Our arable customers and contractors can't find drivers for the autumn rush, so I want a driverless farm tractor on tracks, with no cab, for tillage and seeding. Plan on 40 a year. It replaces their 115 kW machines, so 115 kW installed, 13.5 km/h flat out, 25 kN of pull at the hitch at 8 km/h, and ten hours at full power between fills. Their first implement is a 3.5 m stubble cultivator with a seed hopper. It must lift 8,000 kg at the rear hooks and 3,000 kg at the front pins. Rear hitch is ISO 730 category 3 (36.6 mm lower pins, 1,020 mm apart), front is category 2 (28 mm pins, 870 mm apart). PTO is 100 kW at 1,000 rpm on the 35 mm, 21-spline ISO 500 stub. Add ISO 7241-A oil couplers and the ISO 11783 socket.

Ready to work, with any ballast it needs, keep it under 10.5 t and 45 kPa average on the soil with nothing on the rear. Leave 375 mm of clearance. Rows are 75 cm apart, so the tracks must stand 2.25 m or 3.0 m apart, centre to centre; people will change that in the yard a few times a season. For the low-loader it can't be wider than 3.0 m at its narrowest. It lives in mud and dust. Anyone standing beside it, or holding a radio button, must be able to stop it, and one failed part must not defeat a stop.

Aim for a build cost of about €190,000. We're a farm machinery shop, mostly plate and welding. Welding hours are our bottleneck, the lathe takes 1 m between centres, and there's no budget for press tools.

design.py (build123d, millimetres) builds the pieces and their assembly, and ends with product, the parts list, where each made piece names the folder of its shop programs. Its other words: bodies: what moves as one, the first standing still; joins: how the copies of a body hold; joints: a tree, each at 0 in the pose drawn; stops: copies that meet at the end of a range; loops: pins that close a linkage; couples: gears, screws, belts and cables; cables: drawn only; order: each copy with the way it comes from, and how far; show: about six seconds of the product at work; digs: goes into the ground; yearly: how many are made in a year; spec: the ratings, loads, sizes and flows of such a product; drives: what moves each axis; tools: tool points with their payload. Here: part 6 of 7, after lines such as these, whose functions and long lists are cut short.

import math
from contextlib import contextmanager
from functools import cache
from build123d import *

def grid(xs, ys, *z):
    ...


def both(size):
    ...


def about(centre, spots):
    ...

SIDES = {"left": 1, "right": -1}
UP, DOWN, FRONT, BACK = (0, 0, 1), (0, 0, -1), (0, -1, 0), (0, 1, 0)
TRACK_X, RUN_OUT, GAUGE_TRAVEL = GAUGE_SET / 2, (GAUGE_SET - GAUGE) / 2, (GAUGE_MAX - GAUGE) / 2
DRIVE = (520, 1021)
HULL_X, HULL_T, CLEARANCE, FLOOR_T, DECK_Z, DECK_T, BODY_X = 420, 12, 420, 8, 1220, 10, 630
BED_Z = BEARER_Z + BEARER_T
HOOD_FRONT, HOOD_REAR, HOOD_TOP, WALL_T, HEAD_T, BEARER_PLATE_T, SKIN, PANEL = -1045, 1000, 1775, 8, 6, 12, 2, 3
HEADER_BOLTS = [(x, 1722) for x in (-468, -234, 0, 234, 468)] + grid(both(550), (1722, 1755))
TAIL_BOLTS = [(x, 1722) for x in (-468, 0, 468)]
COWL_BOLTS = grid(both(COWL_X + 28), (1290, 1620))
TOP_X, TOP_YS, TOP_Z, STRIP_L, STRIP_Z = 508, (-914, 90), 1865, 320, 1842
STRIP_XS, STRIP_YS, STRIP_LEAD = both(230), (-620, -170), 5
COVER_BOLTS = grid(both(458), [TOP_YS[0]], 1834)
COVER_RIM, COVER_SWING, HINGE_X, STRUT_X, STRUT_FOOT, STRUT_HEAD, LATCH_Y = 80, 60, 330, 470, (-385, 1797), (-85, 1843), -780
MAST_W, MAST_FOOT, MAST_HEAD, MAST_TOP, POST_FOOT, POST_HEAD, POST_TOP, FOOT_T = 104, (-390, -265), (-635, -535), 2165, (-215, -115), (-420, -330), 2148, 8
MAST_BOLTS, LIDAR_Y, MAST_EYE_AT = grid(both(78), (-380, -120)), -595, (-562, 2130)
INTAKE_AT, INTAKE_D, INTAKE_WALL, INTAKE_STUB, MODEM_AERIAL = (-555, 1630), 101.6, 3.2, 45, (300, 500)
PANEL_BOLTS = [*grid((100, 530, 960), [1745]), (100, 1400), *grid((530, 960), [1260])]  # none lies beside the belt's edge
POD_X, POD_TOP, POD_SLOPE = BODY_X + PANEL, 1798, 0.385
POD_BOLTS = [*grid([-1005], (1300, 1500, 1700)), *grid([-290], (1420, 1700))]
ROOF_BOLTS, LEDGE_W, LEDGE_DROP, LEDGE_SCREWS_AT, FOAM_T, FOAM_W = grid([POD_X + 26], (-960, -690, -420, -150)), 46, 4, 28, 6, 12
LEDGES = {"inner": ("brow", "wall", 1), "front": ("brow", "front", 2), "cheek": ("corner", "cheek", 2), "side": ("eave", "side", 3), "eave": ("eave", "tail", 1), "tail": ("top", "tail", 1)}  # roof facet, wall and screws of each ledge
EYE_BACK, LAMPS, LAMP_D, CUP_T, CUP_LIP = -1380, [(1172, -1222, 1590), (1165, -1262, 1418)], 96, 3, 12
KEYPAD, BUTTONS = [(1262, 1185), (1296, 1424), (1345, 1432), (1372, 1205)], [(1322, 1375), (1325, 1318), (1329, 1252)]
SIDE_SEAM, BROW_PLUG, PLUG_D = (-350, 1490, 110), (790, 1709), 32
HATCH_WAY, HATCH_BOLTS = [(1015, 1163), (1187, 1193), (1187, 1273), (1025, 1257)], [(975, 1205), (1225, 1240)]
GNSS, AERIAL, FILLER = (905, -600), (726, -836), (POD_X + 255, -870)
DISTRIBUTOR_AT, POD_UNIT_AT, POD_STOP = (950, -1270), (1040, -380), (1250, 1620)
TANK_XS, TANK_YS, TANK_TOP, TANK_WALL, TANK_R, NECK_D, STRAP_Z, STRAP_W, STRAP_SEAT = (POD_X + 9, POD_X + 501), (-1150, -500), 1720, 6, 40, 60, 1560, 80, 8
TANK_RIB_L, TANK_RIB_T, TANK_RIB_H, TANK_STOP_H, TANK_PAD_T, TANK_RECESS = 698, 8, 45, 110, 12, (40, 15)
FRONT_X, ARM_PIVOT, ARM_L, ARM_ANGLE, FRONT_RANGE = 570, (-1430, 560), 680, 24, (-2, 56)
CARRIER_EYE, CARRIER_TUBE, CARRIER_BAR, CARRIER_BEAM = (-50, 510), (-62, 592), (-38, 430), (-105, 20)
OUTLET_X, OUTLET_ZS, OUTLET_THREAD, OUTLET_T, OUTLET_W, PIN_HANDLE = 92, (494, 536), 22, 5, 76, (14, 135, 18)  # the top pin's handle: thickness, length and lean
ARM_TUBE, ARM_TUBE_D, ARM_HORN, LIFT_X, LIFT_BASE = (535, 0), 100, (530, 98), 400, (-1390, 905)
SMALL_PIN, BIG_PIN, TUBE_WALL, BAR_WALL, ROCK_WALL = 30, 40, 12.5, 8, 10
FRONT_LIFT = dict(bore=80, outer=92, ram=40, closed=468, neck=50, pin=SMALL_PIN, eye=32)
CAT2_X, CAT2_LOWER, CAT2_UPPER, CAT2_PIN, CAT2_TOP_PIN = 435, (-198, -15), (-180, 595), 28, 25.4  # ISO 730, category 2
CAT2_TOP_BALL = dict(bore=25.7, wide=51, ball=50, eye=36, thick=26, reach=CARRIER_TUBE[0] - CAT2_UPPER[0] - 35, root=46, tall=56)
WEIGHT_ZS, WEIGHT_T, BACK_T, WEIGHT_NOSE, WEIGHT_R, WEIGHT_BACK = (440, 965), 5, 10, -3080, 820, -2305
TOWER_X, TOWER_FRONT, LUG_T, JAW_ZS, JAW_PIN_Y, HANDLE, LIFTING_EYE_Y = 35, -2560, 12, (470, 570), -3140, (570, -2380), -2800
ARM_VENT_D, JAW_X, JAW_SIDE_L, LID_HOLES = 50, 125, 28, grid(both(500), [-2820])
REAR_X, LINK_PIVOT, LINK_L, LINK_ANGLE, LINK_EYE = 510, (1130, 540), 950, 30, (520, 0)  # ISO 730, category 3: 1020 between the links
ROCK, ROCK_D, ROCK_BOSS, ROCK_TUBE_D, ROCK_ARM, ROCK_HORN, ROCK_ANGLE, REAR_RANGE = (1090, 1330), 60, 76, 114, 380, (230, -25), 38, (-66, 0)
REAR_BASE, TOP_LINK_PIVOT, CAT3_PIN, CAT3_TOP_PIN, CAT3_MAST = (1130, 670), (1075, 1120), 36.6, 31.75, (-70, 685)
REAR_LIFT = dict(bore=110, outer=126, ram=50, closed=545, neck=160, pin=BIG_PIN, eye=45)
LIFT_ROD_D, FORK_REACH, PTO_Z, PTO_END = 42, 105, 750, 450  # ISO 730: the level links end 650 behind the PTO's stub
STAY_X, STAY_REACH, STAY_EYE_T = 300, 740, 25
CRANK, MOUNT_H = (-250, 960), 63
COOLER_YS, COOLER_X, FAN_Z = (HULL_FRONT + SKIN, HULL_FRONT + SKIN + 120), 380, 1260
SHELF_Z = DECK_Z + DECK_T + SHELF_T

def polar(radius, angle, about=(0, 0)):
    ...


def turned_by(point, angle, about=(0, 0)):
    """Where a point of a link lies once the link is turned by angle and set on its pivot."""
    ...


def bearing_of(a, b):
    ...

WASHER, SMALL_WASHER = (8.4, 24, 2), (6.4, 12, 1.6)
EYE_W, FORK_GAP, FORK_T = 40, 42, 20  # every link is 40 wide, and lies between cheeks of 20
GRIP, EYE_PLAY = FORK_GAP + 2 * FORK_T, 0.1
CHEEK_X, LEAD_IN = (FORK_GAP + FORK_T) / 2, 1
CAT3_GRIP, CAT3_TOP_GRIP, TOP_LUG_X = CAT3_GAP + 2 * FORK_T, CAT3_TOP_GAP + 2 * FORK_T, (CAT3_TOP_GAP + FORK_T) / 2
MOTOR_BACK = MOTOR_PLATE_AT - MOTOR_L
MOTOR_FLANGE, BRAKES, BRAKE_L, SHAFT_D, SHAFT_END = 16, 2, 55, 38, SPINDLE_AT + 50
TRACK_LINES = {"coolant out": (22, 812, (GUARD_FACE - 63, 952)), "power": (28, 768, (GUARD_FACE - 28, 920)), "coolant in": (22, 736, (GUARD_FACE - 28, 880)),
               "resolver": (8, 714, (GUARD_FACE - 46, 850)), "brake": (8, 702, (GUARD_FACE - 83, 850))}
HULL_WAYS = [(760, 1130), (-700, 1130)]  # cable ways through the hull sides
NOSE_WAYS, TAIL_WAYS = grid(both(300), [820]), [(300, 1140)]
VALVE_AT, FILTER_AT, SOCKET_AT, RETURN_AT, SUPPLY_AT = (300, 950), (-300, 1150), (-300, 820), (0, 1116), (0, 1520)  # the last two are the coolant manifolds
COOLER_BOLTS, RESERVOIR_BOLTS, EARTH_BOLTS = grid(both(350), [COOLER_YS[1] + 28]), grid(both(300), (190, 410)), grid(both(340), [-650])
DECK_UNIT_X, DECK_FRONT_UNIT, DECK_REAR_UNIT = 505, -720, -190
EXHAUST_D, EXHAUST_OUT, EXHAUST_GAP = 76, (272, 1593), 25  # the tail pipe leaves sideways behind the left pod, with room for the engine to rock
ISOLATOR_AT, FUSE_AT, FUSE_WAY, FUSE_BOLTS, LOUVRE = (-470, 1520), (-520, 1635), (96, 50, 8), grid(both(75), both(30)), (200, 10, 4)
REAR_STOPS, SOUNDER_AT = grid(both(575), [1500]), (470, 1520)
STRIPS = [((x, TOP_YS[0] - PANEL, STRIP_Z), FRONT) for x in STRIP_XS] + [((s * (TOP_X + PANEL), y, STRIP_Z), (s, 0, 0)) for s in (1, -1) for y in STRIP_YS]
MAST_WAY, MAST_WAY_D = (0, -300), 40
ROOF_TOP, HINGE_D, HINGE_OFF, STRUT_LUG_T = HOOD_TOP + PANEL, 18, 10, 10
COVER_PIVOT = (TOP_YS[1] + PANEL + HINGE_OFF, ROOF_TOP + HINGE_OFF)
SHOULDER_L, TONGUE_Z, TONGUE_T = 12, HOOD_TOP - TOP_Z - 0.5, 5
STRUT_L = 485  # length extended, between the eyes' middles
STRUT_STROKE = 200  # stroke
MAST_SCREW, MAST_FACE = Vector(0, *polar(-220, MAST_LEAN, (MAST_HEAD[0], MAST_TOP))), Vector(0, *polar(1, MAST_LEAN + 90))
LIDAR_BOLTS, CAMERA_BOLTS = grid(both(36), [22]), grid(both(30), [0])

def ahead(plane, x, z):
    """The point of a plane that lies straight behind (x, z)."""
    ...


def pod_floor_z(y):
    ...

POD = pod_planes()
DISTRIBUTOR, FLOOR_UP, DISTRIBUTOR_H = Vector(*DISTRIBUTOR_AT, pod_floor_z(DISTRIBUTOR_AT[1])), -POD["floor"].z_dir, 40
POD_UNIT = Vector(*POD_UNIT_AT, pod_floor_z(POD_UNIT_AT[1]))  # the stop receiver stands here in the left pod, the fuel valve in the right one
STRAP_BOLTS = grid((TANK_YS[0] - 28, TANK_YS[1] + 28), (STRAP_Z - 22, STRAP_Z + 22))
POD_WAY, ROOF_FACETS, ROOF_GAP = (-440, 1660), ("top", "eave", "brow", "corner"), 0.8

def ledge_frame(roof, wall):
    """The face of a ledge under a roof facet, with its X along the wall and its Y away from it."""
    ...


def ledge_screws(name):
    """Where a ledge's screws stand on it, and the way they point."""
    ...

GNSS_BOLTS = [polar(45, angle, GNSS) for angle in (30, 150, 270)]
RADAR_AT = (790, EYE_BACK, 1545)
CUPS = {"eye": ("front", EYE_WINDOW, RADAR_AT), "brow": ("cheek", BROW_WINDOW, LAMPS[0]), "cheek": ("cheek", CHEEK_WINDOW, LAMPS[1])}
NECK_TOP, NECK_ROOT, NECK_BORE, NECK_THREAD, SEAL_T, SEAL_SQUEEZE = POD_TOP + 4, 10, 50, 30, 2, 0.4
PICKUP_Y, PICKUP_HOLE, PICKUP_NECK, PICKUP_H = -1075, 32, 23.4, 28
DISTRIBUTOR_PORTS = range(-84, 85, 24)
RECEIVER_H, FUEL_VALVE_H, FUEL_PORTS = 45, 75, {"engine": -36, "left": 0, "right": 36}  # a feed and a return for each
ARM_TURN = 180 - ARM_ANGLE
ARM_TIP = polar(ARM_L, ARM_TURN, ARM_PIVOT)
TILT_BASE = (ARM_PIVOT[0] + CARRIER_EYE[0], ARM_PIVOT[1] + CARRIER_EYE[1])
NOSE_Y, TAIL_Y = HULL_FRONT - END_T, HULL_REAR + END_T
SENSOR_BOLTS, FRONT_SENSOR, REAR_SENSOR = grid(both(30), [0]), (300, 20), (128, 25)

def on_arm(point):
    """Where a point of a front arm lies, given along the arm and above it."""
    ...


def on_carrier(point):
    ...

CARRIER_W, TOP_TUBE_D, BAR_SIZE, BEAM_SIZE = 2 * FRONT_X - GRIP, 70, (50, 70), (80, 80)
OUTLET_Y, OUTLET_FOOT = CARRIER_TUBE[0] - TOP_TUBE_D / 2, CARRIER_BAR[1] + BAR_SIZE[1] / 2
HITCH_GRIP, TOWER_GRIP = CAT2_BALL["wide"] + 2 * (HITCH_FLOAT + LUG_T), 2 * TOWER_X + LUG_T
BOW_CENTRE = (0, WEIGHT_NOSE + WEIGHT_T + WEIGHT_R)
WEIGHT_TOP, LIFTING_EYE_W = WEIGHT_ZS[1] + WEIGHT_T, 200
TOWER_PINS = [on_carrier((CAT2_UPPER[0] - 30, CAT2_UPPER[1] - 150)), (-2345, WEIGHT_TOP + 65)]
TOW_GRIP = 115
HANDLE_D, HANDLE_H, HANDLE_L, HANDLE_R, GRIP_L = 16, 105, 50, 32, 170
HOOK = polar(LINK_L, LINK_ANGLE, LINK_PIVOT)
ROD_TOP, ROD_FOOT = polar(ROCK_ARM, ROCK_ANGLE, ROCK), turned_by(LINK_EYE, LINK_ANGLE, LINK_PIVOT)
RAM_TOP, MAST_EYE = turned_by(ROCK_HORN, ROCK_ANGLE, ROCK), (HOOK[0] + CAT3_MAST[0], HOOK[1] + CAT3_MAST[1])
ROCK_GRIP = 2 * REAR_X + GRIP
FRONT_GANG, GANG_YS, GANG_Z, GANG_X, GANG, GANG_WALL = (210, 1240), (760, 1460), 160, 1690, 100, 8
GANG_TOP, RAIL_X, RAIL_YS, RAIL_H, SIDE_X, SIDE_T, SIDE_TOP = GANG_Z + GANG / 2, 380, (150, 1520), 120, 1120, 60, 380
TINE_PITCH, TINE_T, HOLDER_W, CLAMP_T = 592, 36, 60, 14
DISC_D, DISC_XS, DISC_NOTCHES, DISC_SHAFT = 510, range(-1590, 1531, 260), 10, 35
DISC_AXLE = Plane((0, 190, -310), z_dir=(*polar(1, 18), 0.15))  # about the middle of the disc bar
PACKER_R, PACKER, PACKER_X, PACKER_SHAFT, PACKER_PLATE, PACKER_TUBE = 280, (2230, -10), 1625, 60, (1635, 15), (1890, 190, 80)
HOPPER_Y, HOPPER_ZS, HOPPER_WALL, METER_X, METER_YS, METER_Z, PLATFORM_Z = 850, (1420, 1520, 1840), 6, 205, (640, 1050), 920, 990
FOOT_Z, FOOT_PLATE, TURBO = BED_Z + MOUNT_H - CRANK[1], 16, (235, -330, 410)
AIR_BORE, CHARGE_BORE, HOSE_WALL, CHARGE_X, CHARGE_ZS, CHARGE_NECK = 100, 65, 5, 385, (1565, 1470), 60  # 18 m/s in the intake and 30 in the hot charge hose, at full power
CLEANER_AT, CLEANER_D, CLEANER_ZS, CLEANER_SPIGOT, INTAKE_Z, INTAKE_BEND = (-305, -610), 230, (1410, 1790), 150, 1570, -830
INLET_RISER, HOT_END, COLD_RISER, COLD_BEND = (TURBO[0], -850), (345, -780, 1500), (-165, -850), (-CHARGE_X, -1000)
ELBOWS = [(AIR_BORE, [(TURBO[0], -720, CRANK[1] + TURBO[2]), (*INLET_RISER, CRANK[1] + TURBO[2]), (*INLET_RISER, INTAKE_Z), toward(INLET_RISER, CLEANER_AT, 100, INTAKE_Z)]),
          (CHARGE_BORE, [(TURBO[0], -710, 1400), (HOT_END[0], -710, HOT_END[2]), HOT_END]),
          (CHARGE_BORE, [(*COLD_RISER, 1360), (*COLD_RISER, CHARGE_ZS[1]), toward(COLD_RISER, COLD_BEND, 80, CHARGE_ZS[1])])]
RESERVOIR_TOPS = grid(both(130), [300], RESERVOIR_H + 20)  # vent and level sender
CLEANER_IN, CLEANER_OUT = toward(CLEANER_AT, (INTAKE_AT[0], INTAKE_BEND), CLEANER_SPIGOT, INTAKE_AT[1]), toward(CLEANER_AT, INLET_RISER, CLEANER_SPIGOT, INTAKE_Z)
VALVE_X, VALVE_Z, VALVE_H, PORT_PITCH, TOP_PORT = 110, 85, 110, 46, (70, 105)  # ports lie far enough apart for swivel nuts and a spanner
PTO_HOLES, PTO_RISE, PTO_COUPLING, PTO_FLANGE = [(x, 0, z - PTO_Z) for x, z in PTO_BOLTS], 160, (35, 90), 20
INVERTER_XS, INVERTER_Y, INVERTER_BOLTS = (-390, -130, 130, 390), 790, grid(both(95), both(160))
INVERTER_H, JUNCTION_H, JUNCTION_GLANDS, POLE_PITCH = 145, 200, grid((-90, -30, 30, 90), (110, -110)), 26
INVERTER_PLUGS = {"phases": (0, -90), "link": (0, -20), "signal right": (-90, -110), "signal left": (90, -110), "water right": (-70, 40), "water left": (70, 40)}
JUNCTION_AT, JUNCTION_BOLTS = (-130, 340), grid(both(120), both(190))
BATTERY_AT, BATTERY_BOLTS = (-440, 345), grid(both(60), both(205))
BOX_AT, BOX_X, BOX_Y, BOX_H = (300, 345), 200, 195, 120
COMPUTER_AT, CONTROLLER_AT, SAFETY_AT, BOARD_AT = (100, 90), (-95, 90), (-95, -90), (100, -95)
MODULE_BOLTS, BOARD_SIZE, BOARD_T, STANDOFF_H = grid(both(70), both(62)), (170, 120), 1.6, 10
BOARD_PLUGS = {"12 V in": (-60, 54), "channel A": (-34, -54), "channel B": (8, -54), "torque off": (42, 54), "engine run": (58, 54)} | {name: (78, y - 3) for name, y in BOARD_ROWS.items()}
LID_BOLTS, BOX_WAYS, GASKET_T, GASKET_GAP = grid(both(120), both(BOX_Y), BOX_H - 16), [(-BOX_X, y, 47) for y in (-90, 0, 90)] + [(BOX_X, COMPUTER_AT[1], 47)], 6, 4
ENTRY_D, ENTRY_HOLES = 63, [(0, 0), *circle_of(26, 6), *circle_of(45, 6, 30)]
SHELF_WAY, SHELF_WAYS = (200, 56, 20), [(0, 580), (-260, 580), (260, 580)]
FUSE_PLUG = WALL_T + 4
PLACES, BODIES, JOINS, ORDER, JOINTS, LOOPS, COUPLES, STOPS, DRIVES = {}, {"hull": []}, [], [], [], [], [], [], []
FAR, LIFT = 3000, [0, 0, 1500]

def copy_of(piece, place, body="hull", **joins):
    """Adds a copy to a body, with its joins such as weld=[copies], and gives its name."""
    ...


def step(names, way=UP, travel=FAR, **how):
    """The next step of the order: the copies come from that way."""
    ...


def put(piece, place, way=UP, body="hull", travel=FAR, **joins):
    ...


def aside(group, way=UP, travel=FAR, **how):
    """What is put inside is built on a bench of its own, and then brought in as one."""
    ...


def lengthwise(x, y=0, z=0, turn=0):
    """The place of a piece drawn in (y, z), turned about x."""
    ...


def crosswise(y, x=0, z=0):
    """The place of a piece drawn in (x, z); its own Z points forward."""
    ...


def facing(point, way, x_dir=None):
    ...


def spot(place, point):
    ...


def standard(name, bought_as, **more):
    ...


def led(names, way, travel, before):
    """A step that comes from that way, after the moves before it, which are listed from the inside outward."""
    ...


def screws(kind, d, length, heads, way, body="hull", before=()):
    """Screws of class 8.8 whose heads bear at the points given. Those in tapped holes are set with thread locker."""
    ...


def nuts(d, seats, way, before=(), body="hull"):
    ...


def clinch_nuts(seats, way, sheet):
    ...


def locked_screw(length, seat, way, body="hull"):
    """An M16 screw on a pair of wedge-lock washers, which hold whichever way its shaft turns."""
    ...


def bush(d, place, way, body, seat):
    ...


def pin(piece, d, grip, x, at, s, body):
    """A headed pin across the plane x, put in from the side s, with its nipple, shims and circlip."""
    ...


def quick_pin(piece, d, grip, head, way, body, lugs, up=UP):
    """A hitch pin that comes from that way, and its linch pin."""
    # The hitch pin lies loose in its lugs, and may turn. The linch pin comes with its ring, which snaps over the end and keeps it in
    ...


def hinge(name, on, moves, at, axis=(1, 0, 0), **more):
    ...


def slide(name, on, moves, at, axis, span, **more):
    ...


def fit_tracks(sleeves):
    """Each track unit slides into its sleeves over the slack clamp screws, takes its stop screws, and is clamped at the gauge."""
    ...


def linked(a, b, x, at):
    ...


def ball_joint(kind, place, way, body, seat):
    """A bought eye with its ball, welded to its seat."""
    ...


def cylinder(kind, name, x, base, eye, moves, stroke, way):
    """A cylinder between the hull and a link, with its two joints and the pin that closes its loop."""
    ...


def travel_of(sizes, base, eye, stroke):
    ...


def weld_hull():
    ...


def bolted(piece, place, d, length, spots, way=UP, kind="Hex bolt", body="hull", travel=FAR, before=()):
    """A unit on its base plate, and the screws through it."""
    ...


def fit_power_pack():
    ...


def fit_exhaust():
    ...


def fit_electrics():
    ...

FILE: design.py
def fit_pod(hand, s):
    """A pod is welded up, takes its lamps and buttons, is bolted to the hood frame, and then gets its tank and roof."""
    Hand, out, inward = hand.capitalize(), (s, 0, 0), (-s, 0, 0)
    to = lambda p: Vector(s * Vector(p).X, Vector(p).Y, Vector(p).Z)
    cheek = to(POD["cheek"].z_dir)
    with aside(f"{hand} pod", out):
        tub = put(f"{Hand} pod tub", Pos())
        for piece, y in (("Tank stop", TANK_YS[0] - TANK_RIB_T / 2), ("Tank rib", sum(TANK_YS) / 2), ("Tank rib", TANK_YS[1] + 20)):
            put(piece, crosswise(y, s * POD_X, pod_floor_z(y + TANK_RIB_T / 2)) * Rot(0, 90 - 90 * s, 0), out, weld=tub)
        put("Pod grommet", facing((s * BODY_X, *POD_WAY), out), out, travel=30, snap=tub)
        put("Distributor", facing(to(DISTRIBUTOR), FLOOR_UP, (1, 0, 0)), FLOOR_UP, travel=30)
        nuts(8, [to(DISTRIBUTOR) - FLOOR_UP * PANEL], -FLOOR_UP)
        skirt = put(f"{Hand} pod skirt", Pos(), cheek, weld=tub)
        seats = [to(ahead(POD["cheek"], *p)) for p in HATCH_BOLTS]
        with aside(f"{hand} pod shell", out):
            shell = put(f"{Hand} pod shell", Pos(), out, weld=[tub, skirt])
            if s < 0:
                clinch_nuts(seats, -cheek, shell)
        fixings = [([Vector(s * x, y, POD_TOP - LEDGE_DROP) for x, y in ROOF_BOLTS], Vector(UP), tub)]
        for name, (over, wall, _) in LEDGES.items():
            frame, (spots, way) = ledge_frame(over, wall).offset(-PANEL / 2), ledge_screws(name)
            strip = copy_of(f"{name.capitalize()} ledge", facing(to(frame.origin), to(way) * s, to(frame.x_dir)), weld=tub if wall == "wall" else shell)
            to_middle = Vector(FILLER[0], GNSS[1] - 70) - sum(spots, Vector()) / len(spots)
            led([strip], -to(way), 8, [(s * to_middle.X, to_middle.Y, 0), LIFT])
            fixings.append((list(map(to, spots)), to(way), strip))
        for spots, way, sheet in fixings:
            step([copy_of("Rivet nut", facing(p, way), crimp=sheet) for p in spots], way, 30)
        led([copy_of("Stop receiver" if s > 0 else "Fuel valve", facing(to(POD_UNIT), FLOOR_UP, (1, 0, 0)))], FLOOR_UP, 30, [LIFT])
        nuts(8, [to(POD_UNIT) - FLOOR_UP * PANEL], -FLOOR_UP)
        tail, seat = to(POD["tail"].z_dir), to(ahead(POD["tail"], *POD_STOP))
        step([copy_of(piece, facing(seat + tail * SKIN, tail)) for piece in ("Stop switch", "Stop head")], tail, 60)
        led([copy_of("Switch nut", facing(seat, -tail))], -tail, 50, [(-s * 150, -150, 0), LIFT])
        put(f"{Hand} lamp mask", Pos(), cheek, glue=shell)
        put(f"{Hand} keypad", Pos(), cheek, glue=shell)
        if s < 0:
            put("Service flap", Pos(), cheek)
            screws("Button screw", 6, 10, [p + cheek * 2 * SKIN for p in seats], cheek)
        for kind, (_, _, seat) in reversed(CUPS.items()):
            with aside(f"{hand} {kind} cup", path=[[0, 450, 0], [s * math.copysign(20, GNSS[0] - seat[0]), 0, 0], LIFT]):
                put(f"{Hand} {kind} cup", Pos(), glue=shell)
                put("Radar" if kind == "eye" else "Headlamp", facing(to(seat), FRONT, (1, 0, 0)), FRONT)
                put("Washer", facing(to(seat) + (0, CUP_T, 0), BACK), BACK, travel=30)
                nuts(8, [to(seat) + (0, CUP_T + WASHER[2], 0)], BACK)
        seats = [to(ahead(POD["cheek"], *p)) for p in BUTTONS]
        step([copy_of("Push button", facing(p + cheek * 2 * SKIN, cheek)) for p in seats[:2]], cheek, 60)
        step([copy_of(piece, facing(seats[2] + cheek * 2 * SKIN, cheek)) for piece in ("Stop switch", "Stop head")], cheek, 60)
        led([copy_of("Switch nut", facing(p, -cheek)) for p in seats], -cheek, 50, [(0, 400, 0), (-s * 250, 0, 0), LIFT])
        step([copy_of("Tank pad", lengthwise(s * (POD_X + TANK_PAD_T / 2), y, 1480, 90), glue=tub) for y in (-880, -620)], out, 100)
    screws("Hex bolt", 12, 16, [(s * POD_X, *p) for p in POD_BOLTS], out, before=[(s * 100, 0, 0), LIFT])
    with aside(f"{hand} fuel tank", path=[[s * 45, 0, 0], LIFT]):
        tank = put("Fuel tank", Pos(s * FILLER[0], 0, 0))
        seal = put("Pickup seal", Pos(s * FILLER[0], PICKUP_Y, TANK_TOP - TANK_WALL), travel=30, snap=tank)
        put("Fuel pickup", Pos(s * FILLER[0], PICKUP_Y, TANK_TOP + 3), press=seal)
    step([copy_of("Tank strap", Pos(0, 0, STRAP_Z) * Rot(0, 90 - 90 * s, 0))], path=[[s * 55, 0, 0], LIFT])
    screws("Button screw", 8, 20, [(s * BODY_X, *p) for p in STRAP_BOLTS], inward, before=[(-s * 20, 0, 0), LIFT])
    nuts(8, [(s * (POD_X + PANEL), *p) for p in STRAP_BOLTS], out, [(s * 50, 0, 0), LIFT])
    top = POD_TOP + SKIN
    with aside(f"{hand} pod roof"):
        roof = put(f"{Hand} pod roof", Pos())
        brow = put(f"{Hand} pod brow", Pos(), FRONT, weld=roof)
        put(f"{Hand} roof gasket", Pos(), DOWN, glue=[roof, brow])
        put("Neck grommet", Pos(s * FILLER[0], FILLER[1], POD_TOP), travel=30, snap=roof)
        put("Satellite antenna", Pos(s * GNSS[0], GNSS[1], top))
        screws("Button screw", 6, 12, [(s * x, y, POD_TOP) for x, y in GNSS_BOLTS], DOWN)
        if s > 0:
            put("Brow plug", facing(ahead(POD["brow"], *BROW_PLUG), POD["brow"].z_dir), POD["brow"].z_dir, travel=30, snap=brow)
            put("Aerial", Pos(*AERIAL, top))
            nuts(12, [(*AERIAL, POD_TOP)], DOWN)
    for spots, way, _ in fixings:
        screws("Button screw", 6, 20, [p + way * (LEDGE_DROP + SKIN) for p in spots], way)
    put("Cap seal", Pos(s * FILLER[0], FILLER[1], NECK_TOP))
    put("Tank cap", Pos(s * FILLER[0], FILLER[1], NECK_TOP + SEAL_T - SEAL_SQUEEZE))


def fit_hood():
    with aside("intake cowl"):
        screen = put("Intake screen", lengthwise(0))
        for hand, s in SIDES.items():
            put(f"{hand.capitalize()} cowl cheek", Pos(), (s, 0, 0), weld=screen)
    screws("Button screw", 8, 12, [(x, HOOD_FRONT - SKIN, z) for x, z in COWL_BOLTS], FRONT)
    for piece, s, way in (("Exhaust panel", 1, BACK), ("Hood panel", -1, UP)):
        put(piece, lengthwise(s * (BODY_X + SKIN / 2)), way)
        screws("Button screw", 8, 12, [(s * (BODY_X + SKIN), *p) for p in PANEL_BOLTS], (s, 0, 0))


def build_top_cover(lid):
    """The cover with its lamps, mast and sensors."""
    cover = put("Top cover", Pos(), UP, lid)
    for point, out in STRIPS:
        put("Light strip", facing(point, out, Vector(UP).cross(Vector(out))), out, lid, glue=cover)
    screws("Button screw", 8, 16, [(x, y - PANEL, z) for x, y, z in COVER_BOLTS], FRONT, lid)
    nuts(8, COVER_BOLTS, BACK, body=lid)
    step([copy_of("Strut lug", lengthwise(x, *STRUT_HEAD, 90), lid, weld=cover) for x in both(STRUT_X + (SHOULDER_L + STRUT_LUG_T) / 2)], DOWN)
    with aside("sensor mast"):
        foot = put("Mast foot", Pos(0, 0, TOP_Z), UP, lid)
        mast_head, post_head = Pos(0, LIDAR_Y, MAST_TOP), Pos(0, sum(POST_HEAD) / 2, POST_TOP)
        put("Mast head", mast_head, UP, lid, weld=put("Mast", Pos(), UP, lid, weld=foot))
        screws("Button screw", 8, 16, [MAST_SCREW + MAST_FACE * PANEL], MAST_FACE, lid)
        nuts(8, [MAST_SCREW], -MAST_FACE, body=lid)
        put("Post head", post_head, UP, lid, weld=put("Camera post", Pos(), UP, lid, weld=foot))
        put("Lidar", mast_head * Pos(0, 0, HEAD_T), UP, lid)
        screws("Hex bolt", 6, 14, [spot(mast_head, p) for p in LIDAR_BOLTS], DOWN, lid, [(0, 95, 0), (300, 0, 0)])
        for camera in (mast_head * Pos(0, -80, 0), post_head * Pos(0, 88, 0) * Rot(0, 0, 180)):
            put("Camera", camera, DOWN, lid, 20)
            screws("Cap screw", 5, 10, [spot(camera, (*p, -4)) for p in CAMERA_BOLTS], DOWN, lid)
    screws("Hex bolt", 8, 25, [(*p, TOP_Z + FOOT_T) for p in MAST_BOLTS], UP, lid)
    nuts(8, [(*p, TOP_Z - PANEL) for p in MAST_BOLTS], DOWN, body=lid)
    put("Mast grommet", Pos(*MAST_WAY, TOP_Z - PANEL), DOWN, lid, 30, snap=cover)
    return cover


def fit_roof():
    lid, latch, turn = "top cover", "cover latch", bearing_of(STRUT_HEAD, STRUT_FOOT)
    pushed_in = STRUT_L - math.dist(STRUT_HEAD, STRUT_FOOT)
    with aside("hood roof"):
        roof = put("Hood roof", lengthwise(0))
        step([copy_of("Strut lug", lengthwise(x, *STRUT_FOOT, -90), weld=roof) for x in both(STRUT_X + (SHOULDER_L + STRUT_LUG_T) / 2)])
        stops = step([copy_of("Cover stop", lengthwise(x, *COVER_PIVOT), weld=roof) for x in both(HINGE_X + 100)])
        for hand, s in SIDES.items():
            x, tube_body, rod_body = s * STRUT_X, f"{hand} strut tube", f"{hand} strut rod"
            strut = step([copy_of("Strut tube", lengthwise(x, *STRUT_HEAD, turn), tube_body), copy_of("Strut rod", lengthwise(x, *STRUT_FOOT, turn) * Pos(-STRUT_L, 0, 0), rod_body)])
            put("Shoulder screw", facing((x + s * SHOULDER_L / 2, *STRUT_FOOT), (-s, 0, 0)), (-s, 0, 0), travel=30)
            hinge(f"{hand} strut swing", lid, tube_body, (x, *STRUT_HEAD))
            slide(f"{hand} strut stroke", tube_body, rod_body, (x, *STRUT_FOOT), (0, *polar(1, turn)), (round(pushed_in - STRUT_STROKE, 1), round(pushed_in, 1)))
            linked(rod_body, "hull", x, STRUT_FOOT)
        with aside(lid):
            cover = build_top_cover(lid)
        for s in (1, -1):  # the pins point toward each other, so that the cover cannot slide off
            way = (-s, 0, 0)
            step([copy_of("Hinge pin", facing((s * HINGE_X, *COVER_PIVOT), way, (0, -s, 0)), weld=roof), copy_of("Hinge socket", facing((s * HINGE_X, *COVER_PIVOT), way, (0, 0, s)), lid, weld=cover)], BACK)
            step([copy_of("Shoulder screw", facing((s * (STRUT_X + SHOULDER_L / 2), *STRUT_HEAD), way), lid)], path=[[-s * 120, 0, 0], [0, 0, -500]])  # fitted with the cover up
        put("Modem aerial", Pos(*MODEM_AERIAL, ROOF_TOP))
        nuts(12, [(*MODEM_AERIAL, HOOD_TOP)], DOWN)
        seat = Pos(0, LATCH_Y, TOP_Z)
        lock = step([copy_of("Latch body", seat, lid), copy_of("Latch shaft", seat, latch)])
        put("Switch nut", seat * facing((0, 0, -PANEL), DOWN), DOWN, lid)
        put("Latch tongue", seat, DOWN, latch)
        put(standard("Washer M6", "ISO7089 M6"), seat * facing((0, 0, TONGUE_Z - TONGUE_T), DOWN), DOWN, latch)
        screws("Hex bolt", 6, 10, [spot(seat, (0, 0, TONGUE_Z - TONGUE_T - SMALL_WASHER[2]))], DOWN, latch)
    hinge(lid, "hull", lid, (0, *COVER_PIVOT), (-1, 0, 0), range=[0, COVER_SWING], after={latch: 90}, holds_by=strut)
    hinge(latch, lid, latch, (0, LATCH_Y, TOP_Z), UP, range=[0, 90], holds_by=lock)
    STOPS.extend({"joint": lid, "at": at, "between": [cover, other]} for at, other in ((0, roof), (COVER_SWING, stops[0])))
    screws("Hex bolt", 8, 12, [(x, HOOD_FRONT - PANEL, z) for x, z in HEADER_BOLTS], FRONT)
    screws("Hex bolt", 8, 12, [(x, HOOD_REAR + PANEL, z) for x, z in TAIL_BOLTS], BACK)


def fit_front_linkage():
    arms, carrier = "front arms", "front carrier"
    with aside(arms, FRONT):
        cross = put("Arm tube", lengthwise(0, *on_arm(ARM_TUBE)), UP, arms)
        for s in (1, -1):
            for k in (-1, 1):
                put("Arm horn", lengthwise(s * (LIFT_X + k * CHEEK_X), *on_arm(ARM_TUBE), ARM_TURN), (s, 0, 0), arms, weld=cross)
        plates = {s: put("Front arm", lengthwise(s * FRONT_X, *ARM_PIVOT, ARM_TURN), (s, 0, 0), arms, weld=cross) for s in (1, -1)}
        for s, plate in plates.items():
            for at in (ARM_PIVOT, ARM_TIP):
                bush(BIG_PIN, lengthwise(s * FRONT_X, *at), (s, 0, 0), arms, plate)
        bolted("Angle sensor", lengthwise(FRONT_X, *ARM_PIVOT, ARM_TURN) * Pos(*FRONT_SENSOR, -EYE_W / 2) * Rot(180, 0, 0), 8, 20, SENSOR_BOLTS, (-1, 0, 0), "Cap screw", arms, 50, [(-30, 0, 0), LIFT])
    hinge("front lift", "hull", arms, (0, *ARM_PIVOT), range=list(FRONT_RANGE))
    for hand, s in SIDES.items():
        pin("Link pin", BIG_PIN, GRIP, s * FRONT_X, ARM_PIVOT, s, "hull")
        pair = cylinder("Front lift", f"{hand} front lift", s * LIFT_X, LIFT_BASE, on_arm(ARM_HORN), arms, travel_of(FRONT_LIFT, LIFT_BASE, on_arm(ARM_HORN), 310), UP)
        pin("Cylinder pin", SMALL_PIN, GRIP, s * LIFT_X, LIFT_BASE, -s, "hull")
        pin("Cylinder pin", SMALL_PIN, GRIP, s * LIFT_X, on_arm(ARM_HORN), -s, arms)
    # Both cylinders pull, at 185 and 210 bar. These are the torques with the arms level; at the lowest they are 30 and 34 kN m, against 18 asked
    DRIVES.append({"joint": "front lift", "by": pair, "rated": 41500, "peak": 47000, "speed": 20, "brake": True})

    with aside(carrier, FRONT):
        home, lugs = lambda x: lengthwise(x, *ARM_TIP), []
        beam, bar, top = (put(piece, lengthwise(0, *on_carrier(at)), UP, carrier, 60) for piece, at in (("Carrier beam", CARRIER_BEAM), ("Carrier bar", CARRIER_BAR), ("Carrier tube", CARRIER_TUBE)))
        for s in (1, -1):
            out = (s, 0, 0)
            lugs.append(put("Top lug", home(s * (CAT2_TOP_BALL["root"] + FORK_T) / 2), out, carrier, weld=[bar, top]))
            ball_joint("Front", lengthwise(s * CAT2_X, *on_carrier(CAT2_LOWER)), out, carrier, put("Hitch lug", home(s * CAT2_X), out, carrier, weld=beam))
            put("Outlet bracket", home(s * OUTLET_X), FRONT, carrier, weld=[bar, top])
            collar = put("Tube collar", facing((s * CARRIER_W / 2, *on_carrier(CARRIER_TUBE)), (-s, 0, 0)), out, carrier, weld=top)
            inner = put("Inner upright", home(s * (FRONT_X - CHEEK_X)), out, carrier, weld=[beam, bar, top, collar])
            for member, (y, z), rise in ((bar, CARRIER_BAR, -BAR_SIZE[1] / 2), (beam, CARRIER_BEAM, BEAM_SIZE[1] / 2)):
                put("Carrier gusset", facing((s * CARRIER_W / 2, *on_carrier((y, z + rise))), (0, s * rise, 0), (-s, 0, 0)), BACK, carrier, weld=[member, inner])
            put("Outer upright", home(s * (FRONT_X + CHEEK_X)), out, carrier, weld=put("Upright web", home(s * FRONT_X), out, carrier, weld=inner))
        ball_joint("Front top", lengthwise(0, *on_carrier(CAT2_UPPER)), FRONT, carrier, lugs)
        outlets = [(x, *on_carrier((OUTLET_Y, z))) for x in both(OUTLET_X) for z in OUTLET_ZS]
        step([copy_of("Front outlet", facing((x, y - OUTLET_T, z), FRONT), carrier) for x, y, z in outlets], FRONT, 50)
        step([copy_of("Outlet nut", facing(p, BACK, (1, 0, 0)), carrier) for p in outlets], BACK, 40)
    hinge("carrier swing", arms, carrier, (0, *ARM_TIP))
    eye = on_carrier(CARRIER_EYE)
    for hand, s in SIDES.items():
        pin("Link pin", BIG_PIN, GRIP, s * FRONT_X, ARM_TIP, s, carrier)
        pair = cylinder("Tilt", f"{hand} tilt", s * FRONT_X, TILT_BASE, eye, carrier, both(50), UP)
        pin("Cylinder pin", SMALL_PIN, GRIP, s * FRONT_X, TILT_BASE, s, "hull")
        pin("Cylinder pin", SMALL_PIN, GRIP, s * FRONT_X, eye, s, carrier)
        if s > 0:
            DRIVES.append({"joint": "left tilt stroke", "by": pair, "rated": 79000, "peak": 90000, "speed": 50, "brake": True})  # with the right one, which shares its valve


def fit_weight():
    body, mid = "front carrier", sum(WEIGHT_ZS) / 2
    lower, upper = on_carrier(CAT2_LOWER), on_carrier(CAT2_UPPER)
    with aside("front weight", FRONT):
        floor = put("Weight floor", Pos(0, 0, WEIGHT_ZS[0] - WEIGHT_T), UP, body)
        bow = put("Weight bow", Pos(*BOW_CENTRE, mid), UP, body, weld=floor)
        back = put("Weight back", crosswise(WEIGHT_BACK, 0, mid), UP, body, weld=floor)
        flanks = [put("Weight flank", Pos(0, 0, mid) * Rot(0, 90 - 90 * s, 0), UP, body, weld=[floor, bow, back]) for s in (1, -1)]
        lugs = {s: [put("Weight lug", lengthwise(s * CAT2_X + k * (HITCH_GRIP - LUG_T) / 2, *lower, 180), BACK, body, weld=back) for k in (1, -1)] for s in (1, -1)}
        jaws = [put("Tow jaw", Pos(0, 0, z), FRONT, body, weld=bow) for z in JAW_ZS]
        root = BOW_CENTRE[1] - math.sqrt((WEIGHT_R + WEIGHT_T) ** 2 - (JAW_X - LUG_T) ** 2)
        step([copy_of("Jaw side", lengthwise(x, root, JAW_ZS[0] + LUG_T), body, weld=jaws) for x in both(JAW_X - LUG_T / 2)], FRONT)
        for angle in both(12.5):
            out = Vector(*polar(1, angle - 90))
            put("Jaw pad", facing(Vector(*BOW_CENTRE, sum(JAW_ZS) / 2) + out * (WEIGHT_R + WEIGHT_T), out, UP), out, body, weld=bow)
        ties = [put("Weight tower", lengthwise(x), UP, body, weld=[floor, bow, back]) for x in both(TOWER_X)]
        ties.append(put("Lifting eye", lengthwise(0, LIFTING_EYE_Y, WEIGHT_TOP), UP, body, weld=floor))
        step([copy_of("Weight fill", Pos(0, 0, WEIGHT_ZS[0]), body)], in_place="poured")
        with aside("weight lid"):
            lid = put("Weight lid", Pos(0, 0, WEIGHT_ZS[1]), UP, body, weld=[bow, back, *flanks, *ties])
            for s in (1, -1):
                foot = Pos(s * HANDLE[0], HANDLE[1], WEIGHT_TOP) * Rot(0, 0, s * 90)
                put("Handle grip", foot * lengthwise(0, -HANDLE_L - HANDLE_D / 4, HANDLE_H, 90), UP, body, weld=put("Weight handle", foot, UP, body, weld=lid))
        quick_pin("Tow pin", CAT2_PIN, TOW_GRIP, (0, JAW_PIN_Y, JAW_ZS[1] + LUG_T), UP, body, jaws[1:], (1, 0, 0))
        for at in TOWER_PINS:
            quick_pin("Tower pin", CAT2_TOP_PIN, TOWER_GRIP, (TOWER_GRIP / 2, *at), (1, 0, 0), body, ties[:2])
    for s in (1, -1):
        quick_pin("Front hitch pin", CAT2_PIN, HITCH_GRIP, (s * (CAT2_X - HITCH_GRIP / 2), *lower), (-s, 0, 0), body, lugs[s])
    quick_pin("Front top pin", CAT2_TOP_PIN, TOWER_GRIP, (TOWER_GRIP / 2, *upper), (1, 0, 0), body, "Front top ball-1")


def fit_rear_linkage():
    rock = "rockshaft"
    with aside(rock, BACK):
        cross = put("Rock tube", lengthwise(0, *ROCK), UP, rock)
        arms = {s: put("Lift arm", lengthwise(s * REAR_X, *ROCK, ROCK_ANGLE), (s, 0, 0), rock, weld=cross) for s in (1, -1)}
        for s, arm in arms.items():
            for d, at in ((ROCK_D, ROCK), (BIG_PIN, RAM_TOP), (BIG_PIN, ROD_TOP)):
                bush(d, lengthwise(s * REAR_X, *at, ROCK_ANGLE), (s, 0, 0), rock, arm)
            way = (0, *polar(1, ROCK_ANGLE + 90))
            put("Grease nipple", facing((s * REAR_X, *polar(ROCK_BOSS, ROCK_ANGLE + 90, ROCK)), way), way, rock, 10)
        bolted("Angle sensor", lengthwise(REAR_X, *ROCK, ROCK_ANGLE) * Pos(*REAR_SENSOR, -EYE_W / 2) * Rot(180, 0, 0), 8, 20, SENSOR_BOLTS, (-1, 0, 0), "Cap screw", rock, 50, [(-30, 0, 0), LIFT])
    put("Rockshaft", lengthwise(0, *ROCK), (1, 0, 0))
    hinge("rear lift", "hull", rock, (0, *ROCK), range=list(REAR_RANGE))
    turn = bearing_of(ROD_TOP, ROD_FOOT)
    for hand, s in SIDES.items():
        x, out, link, strut = s * REAR_X, (s, 0, 0), f"{hand} lower link", f"{hand} lift rod"
        put("Rockshaft cap", facing((s * ROCK_GRIP / 2, *ROCK), out), out, travel=50)
        locked_screw(40, (s * (ROCK_GRIP / 2 + LUG_T), *ROCK), out)
        pair = cylinder("Rear lift", f"{hand} rear lift", x, REAR_BASE, RAM_TOP, rock, travel_of(REAR_LIFT, REAR_BASE, RAM_TOP, 260), (0, *polar(1, LINK_ANGLE)))
        pin("Link pin", BIG_PIN, GRIP, x, REAR_BASE, -s, "hull")
        pin("Link pin", BIG_PIN, GRIP, x, RAM_TOP, -s, f"{hand} rear lift rod")
        with aside(link, BACK):
            bar = put("Lower link", lengthwise(x, *LINK_PIVOT, LINK_ANGLE), UP, link)
            for kind, at, way in (("Pivot", LINK_PIVOT, LINK_ANGLE), ("Rear", HOOK, LINK_ANGLE + 180)):
                ball_joint(kind, lengthwise(x, *at, way), (0, *polar(-1, way)), link, bar)
            bush(BIG_PIN, lengthwise(x, *ROD_FOOT), out, link, bar)
        pin("Link pin", BIG_PIN, GRIP, x, LINK_PIVOT, -s, "hull")
        hinge(link, "hull", link, (x, *LINK_PIVOT))
        put("Lift rod", lengthwise(x, *ROD_TOP, turn), (0, *polar(1, LINK_ANGLE + 15)), strut)
        for at in (ROD_TOP, ROD_FOOT):
            pin("Link pin", BIG_PIN, GRIP, x, at, -s, strut)
        hinge(strut, rock, strut, (x, *ROD_TOP))
        linked(strut, link, x, ROD_FOOT)
        step([copy_of("Stabiliser", lengthwise(x, *LINK_PIVOT, LINK_ANGLE) * Rot(90 - 90 * s, 0, 0), link)], (0, *polar(1, LINK_ANGLE - 90)), 200)
        pin("Cylinder pin", SMALL_PIN, GRIP, s * STAY_X, LINK_PIVOT, -s, "hull")
        screws("Hex bolt", 20, 55, [(x - s * (EYE_W / 2 + STAY_EYE_T), *polar(STAY_REACH, LINK_ANGLE, LINK_PIVOT))], (-s, 0, 0), link)
    DRIVES.append({"joint": "rear lift", "by": pair, "rated": 59000, "peak": 67000, "speed": 20, "brake": True})  # both cylinders at 185 and 210 bar, where their lever is shortest
    put("Top link", lengthwise(0, *TOP_LINK_PIVOT, bearing_of(TOP_LINK_PIVOT, MAST_EYE)), BACK, "top link")
    quick_pin("Rear top pin", CAT3_TOP_PIN, CAT3_TOP_GRIP, (-CAT3_TOP_GRIP / 2, *TOP_LINK_PIVOT), (-1, 0, 0), "hull", ["Top link lug-1", "Top link lug-2"])
    hinge("top link", "hull", "top link", (0, *TOP_LINK_PIVOT))

def hitch_cultivator():
    home, body, front = Pos(0, *HOOK), "cultivator", FRONT_GANG[0]
    parts = [("Cultivator headstock", Pos()), ("Cultivator front bar", lengthwise(0, front, GANG_Z)), *[("Cultivator bar", lengthwise(0, y, GANG_Z)) for y in GANG_YS],
             ("Hopper stand", Pos()), ("Metering unit", Pos()), ("Hopper", Pos(0, HOPPER_Y, 0)), ("Hopper lid", Pos(0, HOPPER_Y, HOPPER_ZS[2] + 45)),
             ("Platform", Pos()), ("Hand rail", Pos(0, 0, PLATFORM_Z)), ("Roller frame", Pos())]
    for s in (1, -1):
        parts += [("Cultivator rail", crosswise(sum(RAIL_YS) / 2, s * RAIL_X, GANG_TOP + RAIL_H / 2)), ("Cultivator side", lengthwise(s * SIDE_X)), ("Roller arm", lengthwise(s * SIDE_X)),
                  ("Cultivator box", Pos(s * (SIDE_X + SIDE_T / 2 + 145), GANG_YS[0], GANG_TOP)), ("Cultivator bumper", Pos(s * GANG_X, GANG_YS[0], GANG_Z) * Rot(0, 0, 90 - 90 * s)),
                  ("Roller bearing", facing((s * sum(PACKER_PLATE), *PACKER), (s, 0, 0), BACK))]
    for y, count in ((front, 5), (GANG_YS[0], 6)):
        parts += [(piece, Pos((k - (count - 1) / 2) * TINE_PITCH, y, GANG_Z)) for k in range(count) for piece in ("Tine holder", "Cultivator tine", "Tine share")]
    parts += [("Disc arm", Pos(x, GANG_YS[1], GANG_Z)) for x in DISC_XS]
    turning = {f"disc {k}": (("Disc shaft", "Cultivator disc"), Pos(x, GANG_YS[1], GANG_Z) * DISC_AXLE.location) for k, x in enumerate(DISC_XS, 1)}
    turning["packer"] = ("Packer axle", "Cultivator roller"), lengthwise(0, *PACKER)
    headstock, bar, *_ = step([copy_of(piece, home * place, body) for piece, place in parts] + [copy_of(piece, home * place, name) for name, (pieces, place) in turning.items() for piece in pieces], BACK)
    for s in (1, -1):
        quick_pin("Rear hitch pin", CAT3_PIN, CAT3_GRIP, (s * (REAR_X + CAT3_GRIP / 2), *HOOK), (s, 0, 0), body, bar)
    quick_pin("Rear top pin", CAT3_TOP_PIN, CAT3_TOP_GRIP, (CAT3_TOP_GRIP / 2, *MAST_EYE), (1, 0, 0), body, headstock)
    hinge("cultivator swing", "left lower link", body, (REAR_X, *HOOK))
    linked(body, "right lower link", -REAR_X, HOOK)
    linked(body, "top link", 0, MAST_EYE)
    for name, (_, place) in turning.items():  # the soil turns them
        hinge(name, body, name, (home * place).position, place.z_axis.direction)


fit_tracks(weld_hull())
fit_power_pack()
fit_electrics()
fit_exhaust()
fit_front_linkage()
fit_rear_linkage()
fit_hood()
for hand, s in SIDES.items():
    fit_pod(hand, s)
fit_roof()
fit_weight()
hitch_cultivator()


# ---------------------------------------------------------------- Cables and hoses

CABLES, ORANGE, JACKET, POSITIVE, SIGNAL = [], "#f07818 rubber", "black rubber", "#c0281e rubber", 8


def cable(d, *way, finish=JACKET):
    """A cable along corners that it rounds by a little over three diameters. A body's name hands what follows over to that body."""
    body, corners = "hull", []
    for item in way:
        if isinstance(item, str):
            body = item
        else:
            corners.append((body, Vector(item)))
    runs = [(b - a).normalized() for (_, a), (_, b) in zip(corners, corners[1:])]
    points = [(*corners[0], runs[0])]
    for (body, corner), before, after in zip(corners[1:], runs, runs[1:]):
        back = 3.1 * d * math.tan(math.radians(before.get_angle(after) / 2))
        points += [(body, corner - before * back, before), (body, corner + after * back, after)]
    points.append((*corners[-1], runs[-1]))
    CABLES.append({"d": d, "finish": finish, "through": [[body, [round(v, 1) for v in at], [round(v, 3) for v in to]] for body, at, to in points]})


def arch(start, end, z):
    return [start, (*start[:2], z), (*end[:2], z), end]


def inverter(k, plug, aside=0):
    x, y = INVERTER_PLUGS[plug]
    return INVERTER_XS[k] + x + aside, INVERTER_Y + y, SHELF_Z + INVERTER_H


def junction(gland, aside=0):
    x, y = about(JUNCTION_AT, JUNCTION_GLANDS)[gland]
    return x + aside, y, SHELF_Z + JUNCTION_H


def in_box(x, y, z):
    return BOX_AT[0] + x, BOX_AT[1] + y, SHELF_Z + z


def terminal(name, z=STANDOFF_H + BOARD_T):
    return in_box(*about(BOARD_AT, [BOARD_PLUGS[name]])[0], z)


BOX_SLOTS, FUSE_SLOTS = [iter(sorted(ENTRY_HOLES, reverse=way[0] < 0)) for way in BOX_WAYS], iter(about(FUSE_AT, grid(range(-36, 37, 18), both(11))))
WAY_Y, CORE_D, STARTER_D = SHELF_WAYS[0][1], 16, 18  # a screened single core of 50 mm2 carries 230 A in air of 70 C; the starter's leads are 95 mm2


def from_box(source, z):
    """Out of a controller or a terminal of the relay board, through the next free place in its cable entry, and up to z."""
    k = {"safety": 0, "vehicle": 2}.get(source, 1)
    up, along = next(BOX_SLOTS[k])
    y, level, riser = BOX_AT[1] + BOX_WAYS[k][1] + along, SHELF_Z + BOX_WAYS[k][2] + up, BOX_AT[0] - BOX_X - 55 + up
    inside = [terminal(source), terminal(source, 75 + up), (BOX_AT[0], y, SHELF_Z + 75 + up)] if k == 1 else []
    return [*inside, (BOX_AT[0] + SAFETY_AT[0] - 80 + 20 * (k == 1), y, level), (riser, y, level), (riser, y, z)]


def from_computer(z):
    """Out of the computer, through the cable entry beside it, and up to z."""
    up, along = next(BOX_SLOTS[3])
    y, level, riser = COMPUTER_AT[1] + along, BOX_WAYS[3][2] + up, BOX_X + 45 - up
    return [in_box(COMPUTER_AT[0] + 80, y, level), in_box(riser, y, level), in_box(riser, y, z - SHELF_Z)]


def from_fuses():
    x, z = next(FUSE_SLOTS)
    return [(x, HOOD_REAR - FUSE_PLUG, z), (x, 900, z)]


def to_track(hand, line, low, end):
    """Out through the hull side, round a hanging loop that pays out as the gauge widens, and up through the clamp on the cable guard to the height end."""
    s, (_, way_y, (x, y)), hang = SIDES[hand], TRACK_LINES[line], HULL_X + 87
    return [(s * hang, way_y, HULL_WAYS[0][1]), (s * hang, way_y, low), f"{hand} track", (s * x, y, low), (s * x, y, end)]


def under_shelf(hand, line, x):
    """From a place in the shelf's way to where a track's line turns outward."""
    return [(SIDES[hand] * x, y, HULL_WAYS[0][1]) for y in (WAY_Y, TRACK_LINES[line][1])]


def wire_drives():
    for k, d in enumerate((12, CORE_D, CORE_D, 12)):
        for pole in both(POLE_PITCH / 2):
            cable(d, *arch(junction(2 * k, pole), inverter(k, "link", pole), 1570), finish=ORANGE)
    for hand, k in (("left", 3), ("right", 0)):
        for line, plug, x, z, low, end, finish in (("power", "phases", 255, 1490, 560, DRIVE[1] + 155, ORANGE), ("resolver", f"signal {hand}", 318, 1415, 640, DRIVE[1] + 130, JACKET)):
            down, way = under_shelf(hand, line, x), to_track(hand, line, low, end)
            cable(TRACK_LINES[line][0], *arch(inverter(k, plug), down[0], z), down[1], *way, (way[-1][0], DRIVE[0] + 60, end), finish=finish)
        down, way, brake = under_shelf(hand, "brake", 334), to_track(hand, "brake", 660, DRIVE[1]), SIDES[hand] * (TRACK_X + MOTOR_BACK - 28)
        cable(SIGNAL, *from_box(f"{hand} brake", 1530), (*down[0][:2], 1530), *down, *way, (way[-1][0], 680, DRIVE[1]), (brake, 680, DRIVE[1]), (brake, DRIVE[0] + 108, DRIVE[1]))
        cable(6, f"{hand} track", *[(brake - SIDES[hand] * along, y, DRIVE[1] - 30) for along, y in ((0, DRIVE[0] + 103.7), (0, 670), (BRAKE_L, 670), (BRAKE_L, DRIVE[0] + 103.7))])  # on to the second brake
    leads = [(CORE_D, "phases", k * POLE_PITCH, 196 + 18 * k, WAY_Y - 12, 1460, ORANGE) for k in (-1, 0, 1)] + [(SIGNAL, "signal {}", 0, 196, WAY_Y + 14, 1415, JACKET)]
    for d, plug, aside, x, y, z, finish in leads:
        cable(d, *arch(inverter(2, plug.format("left"), aside), (x, y, PTO_Z + PTO_RISE + 55), z), finish=finish)
        low, end = 1148 - 2 * (d < CORE_D) * SIGNAL, -60 + 40 * (d < CORE_D)
        cable(d, *arch(inverter(1, plug.format("right"), -aside), (-x, y, low), z), (-x, end, low), (-x, end, CRANK[1] + 110), finish=finish)
    cable(12, *arch(junction(1), (-365, 80, 1170), 1500), (-365, -1030, 1170), (0, -1030, FAN_Z), (0, COOLER_YS[1] + 120, FAN_Z), finish=ORANGE)
    cable(16, *arch(junction(7), (DECK_UNIT_X, -380, 1290), 1700), (DECK_UNIT_X, DECK_FRONT_UNIT + 200, 1290), finish=ORANGE)
    cable(6, *from_box("contactors", 1490), (*junction(5)[:2], 1490), junction(5))
    for source, aside in (("vehicle", -5), ("torque off", 5)):
        cable(6, *from_box(source, 1440 + aside), (*inverter(3, "signal right", aside)[:2], 1440 + aside), inverter(3, "signal right", aside))
    for k in range(3):
        cable(6, *arch(*[tuple(Vector(plug) + (0, 10, 0)) for plug in (inverter(k + 1, "signal right"), inverter(k, "signal left"))], 1410))


def wire_supply():
    minus, plus = [(BATTERY_AT[0] + 50, BATTERY_AT[1] + y, SHELF_Z + 198) for y in both(140)]
    (x, z), y, starter = ISOLATOR_AT, HOOD_REAR - 35, (-252, -500, CRANK[1] + 20)
    cable(STARTER_D, plus, (*plus[:2], z), (x, 700, z), (x, y - 10, z), finish=POSITIVE)
    cable(STARTER_D, *arch((x, y + 10, z + 10), (-384, 75, starter[2]), 1590), (-384, *starter[1:]), starter, finish=POSITIVE)
    cable(STARTER_D, *arch(minus, (-335, 85, 1100), 1555), (-335, -310, 1100), (-177, -310, 1100))
    cable(12, *from_fuses(), (x - 70, y, z), (x - 10, y, z), finish=POSITIVE)
    for a, b in EARTH_BOLTS:
        s = math.copysign(1, a)
        cable(14, (a - s * 48, b, BED_Z + 9), (s * 205, b, BED_Z + 9), (s * 205, b, 860), (s * 150, b, 860))
    cable(6, *from_fuses(), (-DECK_UNIT_X, 90, 1610), (-DECK_UNIT_X, 60, 1560), (-DECK_UNIT_X, DECK_REAR_UNIT + 200, 1560))  # urea pump
    cable(7, *from_fuses(), (-372, 120, 1620), (-372, 50, 1620), (-372, 50, 1195), (-380, -1100, 1195), (-360, -1150, 1195), (-360, COOLER_YS[1], 1195))  # coolant pump
    to_engine = lambda k: [(-350 + 12 * k, -400, 1680), (-350 + 12 * k, -400, 1230 + 12 * k), (-150, -400, 1230 + 12 * k)]  # its controller: supply, run input and CAN
    cable(SIGNAL, *from_fuses(), (-360, 120, 1680), *to_engine(0))
    cable(5, *from_box("engine run", 1680), *to_engine(1))
    cable(6, *from_box("vehicle", 1680), *to_engine(2))
    cable(5, (-150, -480, 1270), (-DECK_UNIT_X, -480, 1270), (-DECK_UNIT_X, DECK_REAR_UNIT - 200, 1270))  # the engine's controller doses the urea
    below = lambda x, y, z: [(x, WAY_Y + y, z), (x, WAY_Y + y, 1185)]
    to_socket = lambda x: [(-200 + x, 700, 1185), (-200 + x, 760, SOCKET_AT[1]), (SOCKET_AT[0] + x, 880, SOCKET_AT[1]), (SOCKET_AT[0] + x, TAIL_Y, SOCKET_AT[1])]
    cable(14, *from_fuses(), *below(-86, 0, 1620), *to_socket(-5), finish=POSITIVE)
    cable(6, *from_box("vehicle", 1420), *below(-33, 16, 1420), *to_socket(8))
    for source in ("safety", "vehicle", "12 V in"):
        feed = from_fuses()
        cable(9, *feed, *from_box(source, feed[0][2])[::-1], finish=POSITIVE)
    feed = from_fuses()
    cable(7, *feed, *from_computer(feed[0][2])[::-1], finish=POSITIVE)
    cable(5, *from_computer(1690), (*MODEM_AERIAL, 1690), (*MODEM_AERIAL, ROOF_TOP - 18))
    for a, b in (*REAR_STOPS, SOUNDER_AT):
        cable(6, *from_box("safety", b + 100), (a, 720, b + 100), (a, 880, b), (a, HOOD_REAR - 45, b))
    for source, way, (x, z) in (("valves", below(33, 16, 1440), about(TAIL_WAYS[0], [(-8, 0)])[0]), ("vehicle", below(86, 0, 1420), about(TAIL_WAYS[0], [(8, 0)])[0])):
        cable(SIGNAL, *from_box(source, way[0][2]), *way, (x, 860, 1185), (x, 930, z), (x, TAIL_Y + 30, z), (x, TAIL_Y + 30, VALVE_AT[1] + VALVE_Z))
    sender = Vector(RESERVOIR_TOPS[1]) + (0, 0, BED_Z)
    cable(5, *from_box("vehicle", 1400), *below(33, -16, 1400), (sender.X, sender.Y, 1185), sender)
    front, rear = turned_by(FRONT_SENSOR, ARM_TURN, ARM_PIVOT), turned_by(REAR_SENSOR, ROCK_ANGLE, ROCK)
    cable(6, *from_box("vehicle", 1400), (120, 100, 1400), (235, 88, 1400), (235, 88, 1088), (390, 88, 1088), (390, -1000, 880), (250, -1050, 880), (250, -1200, 820), (250, -1380, 820), (470, -1480, 520), "front arms", (490, *front), (FRONT_X - EYE_W / 2 - 16, *front))
    cable(6, (VALVE_AT[0] + VALVE_X, 1090, 960), (432, 1090, 960), (420, 1300, 1200), "rockshaft", (430, *rear), (REAR_X - EYE_W / 2 - 16, *rear))
    cable(6, in_box(CONTROLLER_AT[0] + 80, CONTROLLER_AT[1], 40), in_box(COMPUTER_AT[0] - 80, COMPUTER_AT[1], 40))
    cable(6, in_box(CONTROLLER_AT[0], CONTROLLER_AT[1] - 50, 20), in_box(SAFETY_AT[0], SAFETY_AT[1] + 50, 20))
    cable(6, in_box(30, COMPUTER_AT[1] - 50, 20), in_box(30, 5, 20), in_box(-40, 5, 20), in_box(-40, SAFETY_AT[1] + 50, 20))
    for name, y, z in (("channel A", -120, 45), ("channel B", -105, 55)):
        cable(6, in_box(SAFETY_AT[0] + 80, y, z), in_box(20, y, z), terminal(name, z), terminal(name))


def wire_pod(hand, s):
    to = lambda p: Vector(s * Vector(p).X, Vector(p).Y, Vector(p).Z)
    (y, z), cheek = POD_WAY, POD["cheek"].z_dir
    plugs = [[to(DISTRIBUTOR + (x, 0, 0) + FLOOR_UP * (DISTRIBUTOR_H + out)) for out in (0, 70)] for x in DISTRIBUTOR_PORTS]
    cable(9, *from_box("safety", z + 16), (s * 60, y + 12, z + 16), (s * 1175, y + 12, z + 16), (s * 1175, -1220, 1150), *plugs[7][::-1])
    stop = [to(ahead(POD["tail"], *POD_STOP) - POD["tail"].z_dir * (45 - SKIN + out)) for out in (50, 0)]
    cable(6, *plugs[6], (s * 1160, -1230, 1170), (s * 1200, -1100, 1500), *stop)
    for plug, button, deep in zip(plugs[3:], BUTTONS, (36, 36, 41)):
        cable(6, *plug, *[to(ahead(POD["cheek"], *button) - cheek * (deep + out)) for out in (50, 0)])
    for plug, (a, b, c), deep in zip(plugs, (RADAR_AT, *LAMPS), (0, 7, 7)):
        cable(6, *plug, to((a - 28 - 70, b + 40, c - 20)), to((a - 28, b + 40, c)), to((a - 28, b - deep, c)))
    cable(6, *from_box("safety", z - 16), (s * 60, y + 12, z - 16), (s * 800, y + 12, z - 16), (s * GNSS[0], -470, 1755), (s * GNSS[0], GNSS[1], 1755), (s * GNSS[0], GNSS[1], POD_TOP + SKIN))
    on_unit = lambda hand, x, along, high: [spot(facing((SIDES[hand] * POD_UNIT.X, POD_UNIT.Y, POD_UNIT.Z), FLOOR_UP, (1, 0, 0)), (-x, along, high + out)) for out in (0, 60)]
    if s > 0:
        link, coax = (on_unit(hand, x, 0, RECEIVER_H) for x in both(30))
        cable(6, *from_box("safety", z), (90, y + 24, z), (link[1].X, y + 24, z), *link[::-1])
        cable(5, *coax, (coax[1].X, -400, 1700), (AERIAL[0], -400, 1750), (*AERIAL, 1750), (*AERIAL, POD_TOP + SKIN - 18))
    else:
        plug = on_unit(hand, 58, 0, FUEL_VALVE_H - 20)
        cable(6, *from_box("vehicle", z), (-90, y + 24, z), (plug[1].X, y + 24, z), *plug[::-1])
    for k, d in enumerate((10, 10, 5)):  # fuel feed, return and level sender; feed and return of both tanks go to the changeover valve, and from there to the engine
        port, lane, top = FILLER[0] + 20 * k - 20, 770 + 20 * k, TANK_TOP + 17
        way = [(s * port, PICKUP_Y + 20, top), (s * port, PICKUP_Y + 65 + 12 * k, top), (s * lane, -920, top)]
        if k == 2:
            a, b = y - 20, z + 8
            cable(d, *way, (s * lane, a, top + 24), (s * lane, a, b), (s * 120, a, b), *from_box("vehicle", b)[::-1])
            continue
        valve = lambda line: on_unit("right", FUEL_PORTS[line], 28 * k - 14, FUEL_VALVE_H)[::-1]
        a, b = y - 14 + 12 * k, z - 8
        if s > 0:
            cable(d, *way, (lane, a, top + 12 * k), (lane, a, b), (valve(hand)[0].X, a, b), *valve(hand))
        else:
            cable(d, *way, (-lane, -560, top), (valve(hand)[0].X, -460 + 24 * k, top - 25), *valve(hand))
            x, b, low = -307 - 14 * k, z - 20 + 32 * k, 1055
            cable(d, *valve("engine")[::-1], (valve("engine")[0].X, a, b), (x, a, b), (x, a, low), (x, -727 + 14 * k, low), (-232, -727 + 14 * k, low))


def wire_mast():
    """Each lead crosses to the top cover in a bight, which pays out as the cover opens."""
    y, low, over = MAST_WAY[1], 1720, TOP_Z + 40
    bight = lambda start, z: [*start, (-170, -60, z), "top cover"]
    from_port = lambda z: bight([*(out := from_computer(z)), (120, out[-1][1], z)], z)
    cable(SIGNAL, *from_port(low), (0, y - 8, low), (0, y - 8, over), (0, LIDAR_Y + 20, MAST_TOP - 35), (0, LIDAR_Y + 20, MAST_TOP + HEAD_T))
    front, rear, gap = (LIDAR_Y - 80, MAST_TOP - 25), (sum(POST_HEAD) / 2 + 88, POST_TOP - 25), (-440, 2100)
    for s, camera, z in ((1, front, low + 10), (-1, rear, low + 30)):
        cable(6, *from_port(z), (s * 9, y + 5, z), (s * 9, y + 5, over), (s * 9, *gap), (s * 66, *gap), (s * 66, *camera), (s * 21, *camera))
    ring = [STRIPS[k] for k in (3, 2, 1, 0, 4, 5)]
    lead = lambda strip, k: [Vector(strip[0]) + Vector(strip[1]).cross(Vector(UP)) * 2.6 * k + (0, 0, STRIP_LEAD) - Vector(strip[1]) * deep for deep in (0, 110)]
    cable(5, *bight(from_box("vehicle", low + 20), low + 20), (300, -100, low + 20), *lead(ring[0], -1)[::-1])
    for a, b in zip(ring, ring[1:]):
        cable(5, "top cover", *lead(a, 1), *lead(b, -1)[::-1])


def pipe_engine():
    """Intake air, charge air, coolant and urea."""
    turbo, cooler, (inlet, hot, cold) = Vector(TURBO) + (0, *CRANK), COOLER_YS[1], [corners[-1] for _, corners in ELBOWS]
    (x, z), air, charge = INTAKE_AT, AIR_BORE + 2 * HOSE_WALL, CHARGE_BORE + 2 * HOSE_WALL
    cable(air, (x, HOOD_FRONT + WALL_T + INTAKE_STUB, z), (x, INTAKE_BEND, z), CLEANER_IN)
    cable(air, CLEANER_OUT, inlet)
    cable(charge, hot, Vector(hot) - (0, 70, 0), (CHARGE_X, cooler + CHARGE_NECK + 70, CHARGE_ZS[0]), (CHARGE_X, cooler + CHARGE_NECK, CHARGE_ZS[0]))
    cable(charge, (-CHARGE_X, cooler + CHARGE_NECK, CHARGE_ZS[1]), (*COLD_BEND, CHARGE_ZS[1]), cold)
    cable(36, (-135, -915, 1380), (-360, -915, 1380), (-360, cooler, 1380))
    cable(36, (150, -805, 1180), (360, -805, 1180), (360, -1030, 1030), (360, cooler, 1030))
    cable(8, (100 - DECK_UNIT_X, -350, 1560), (turbo.X, -350, 1560), (turbo.X, -350, turbo.Z + EXHAUST_D / 2 + 5))
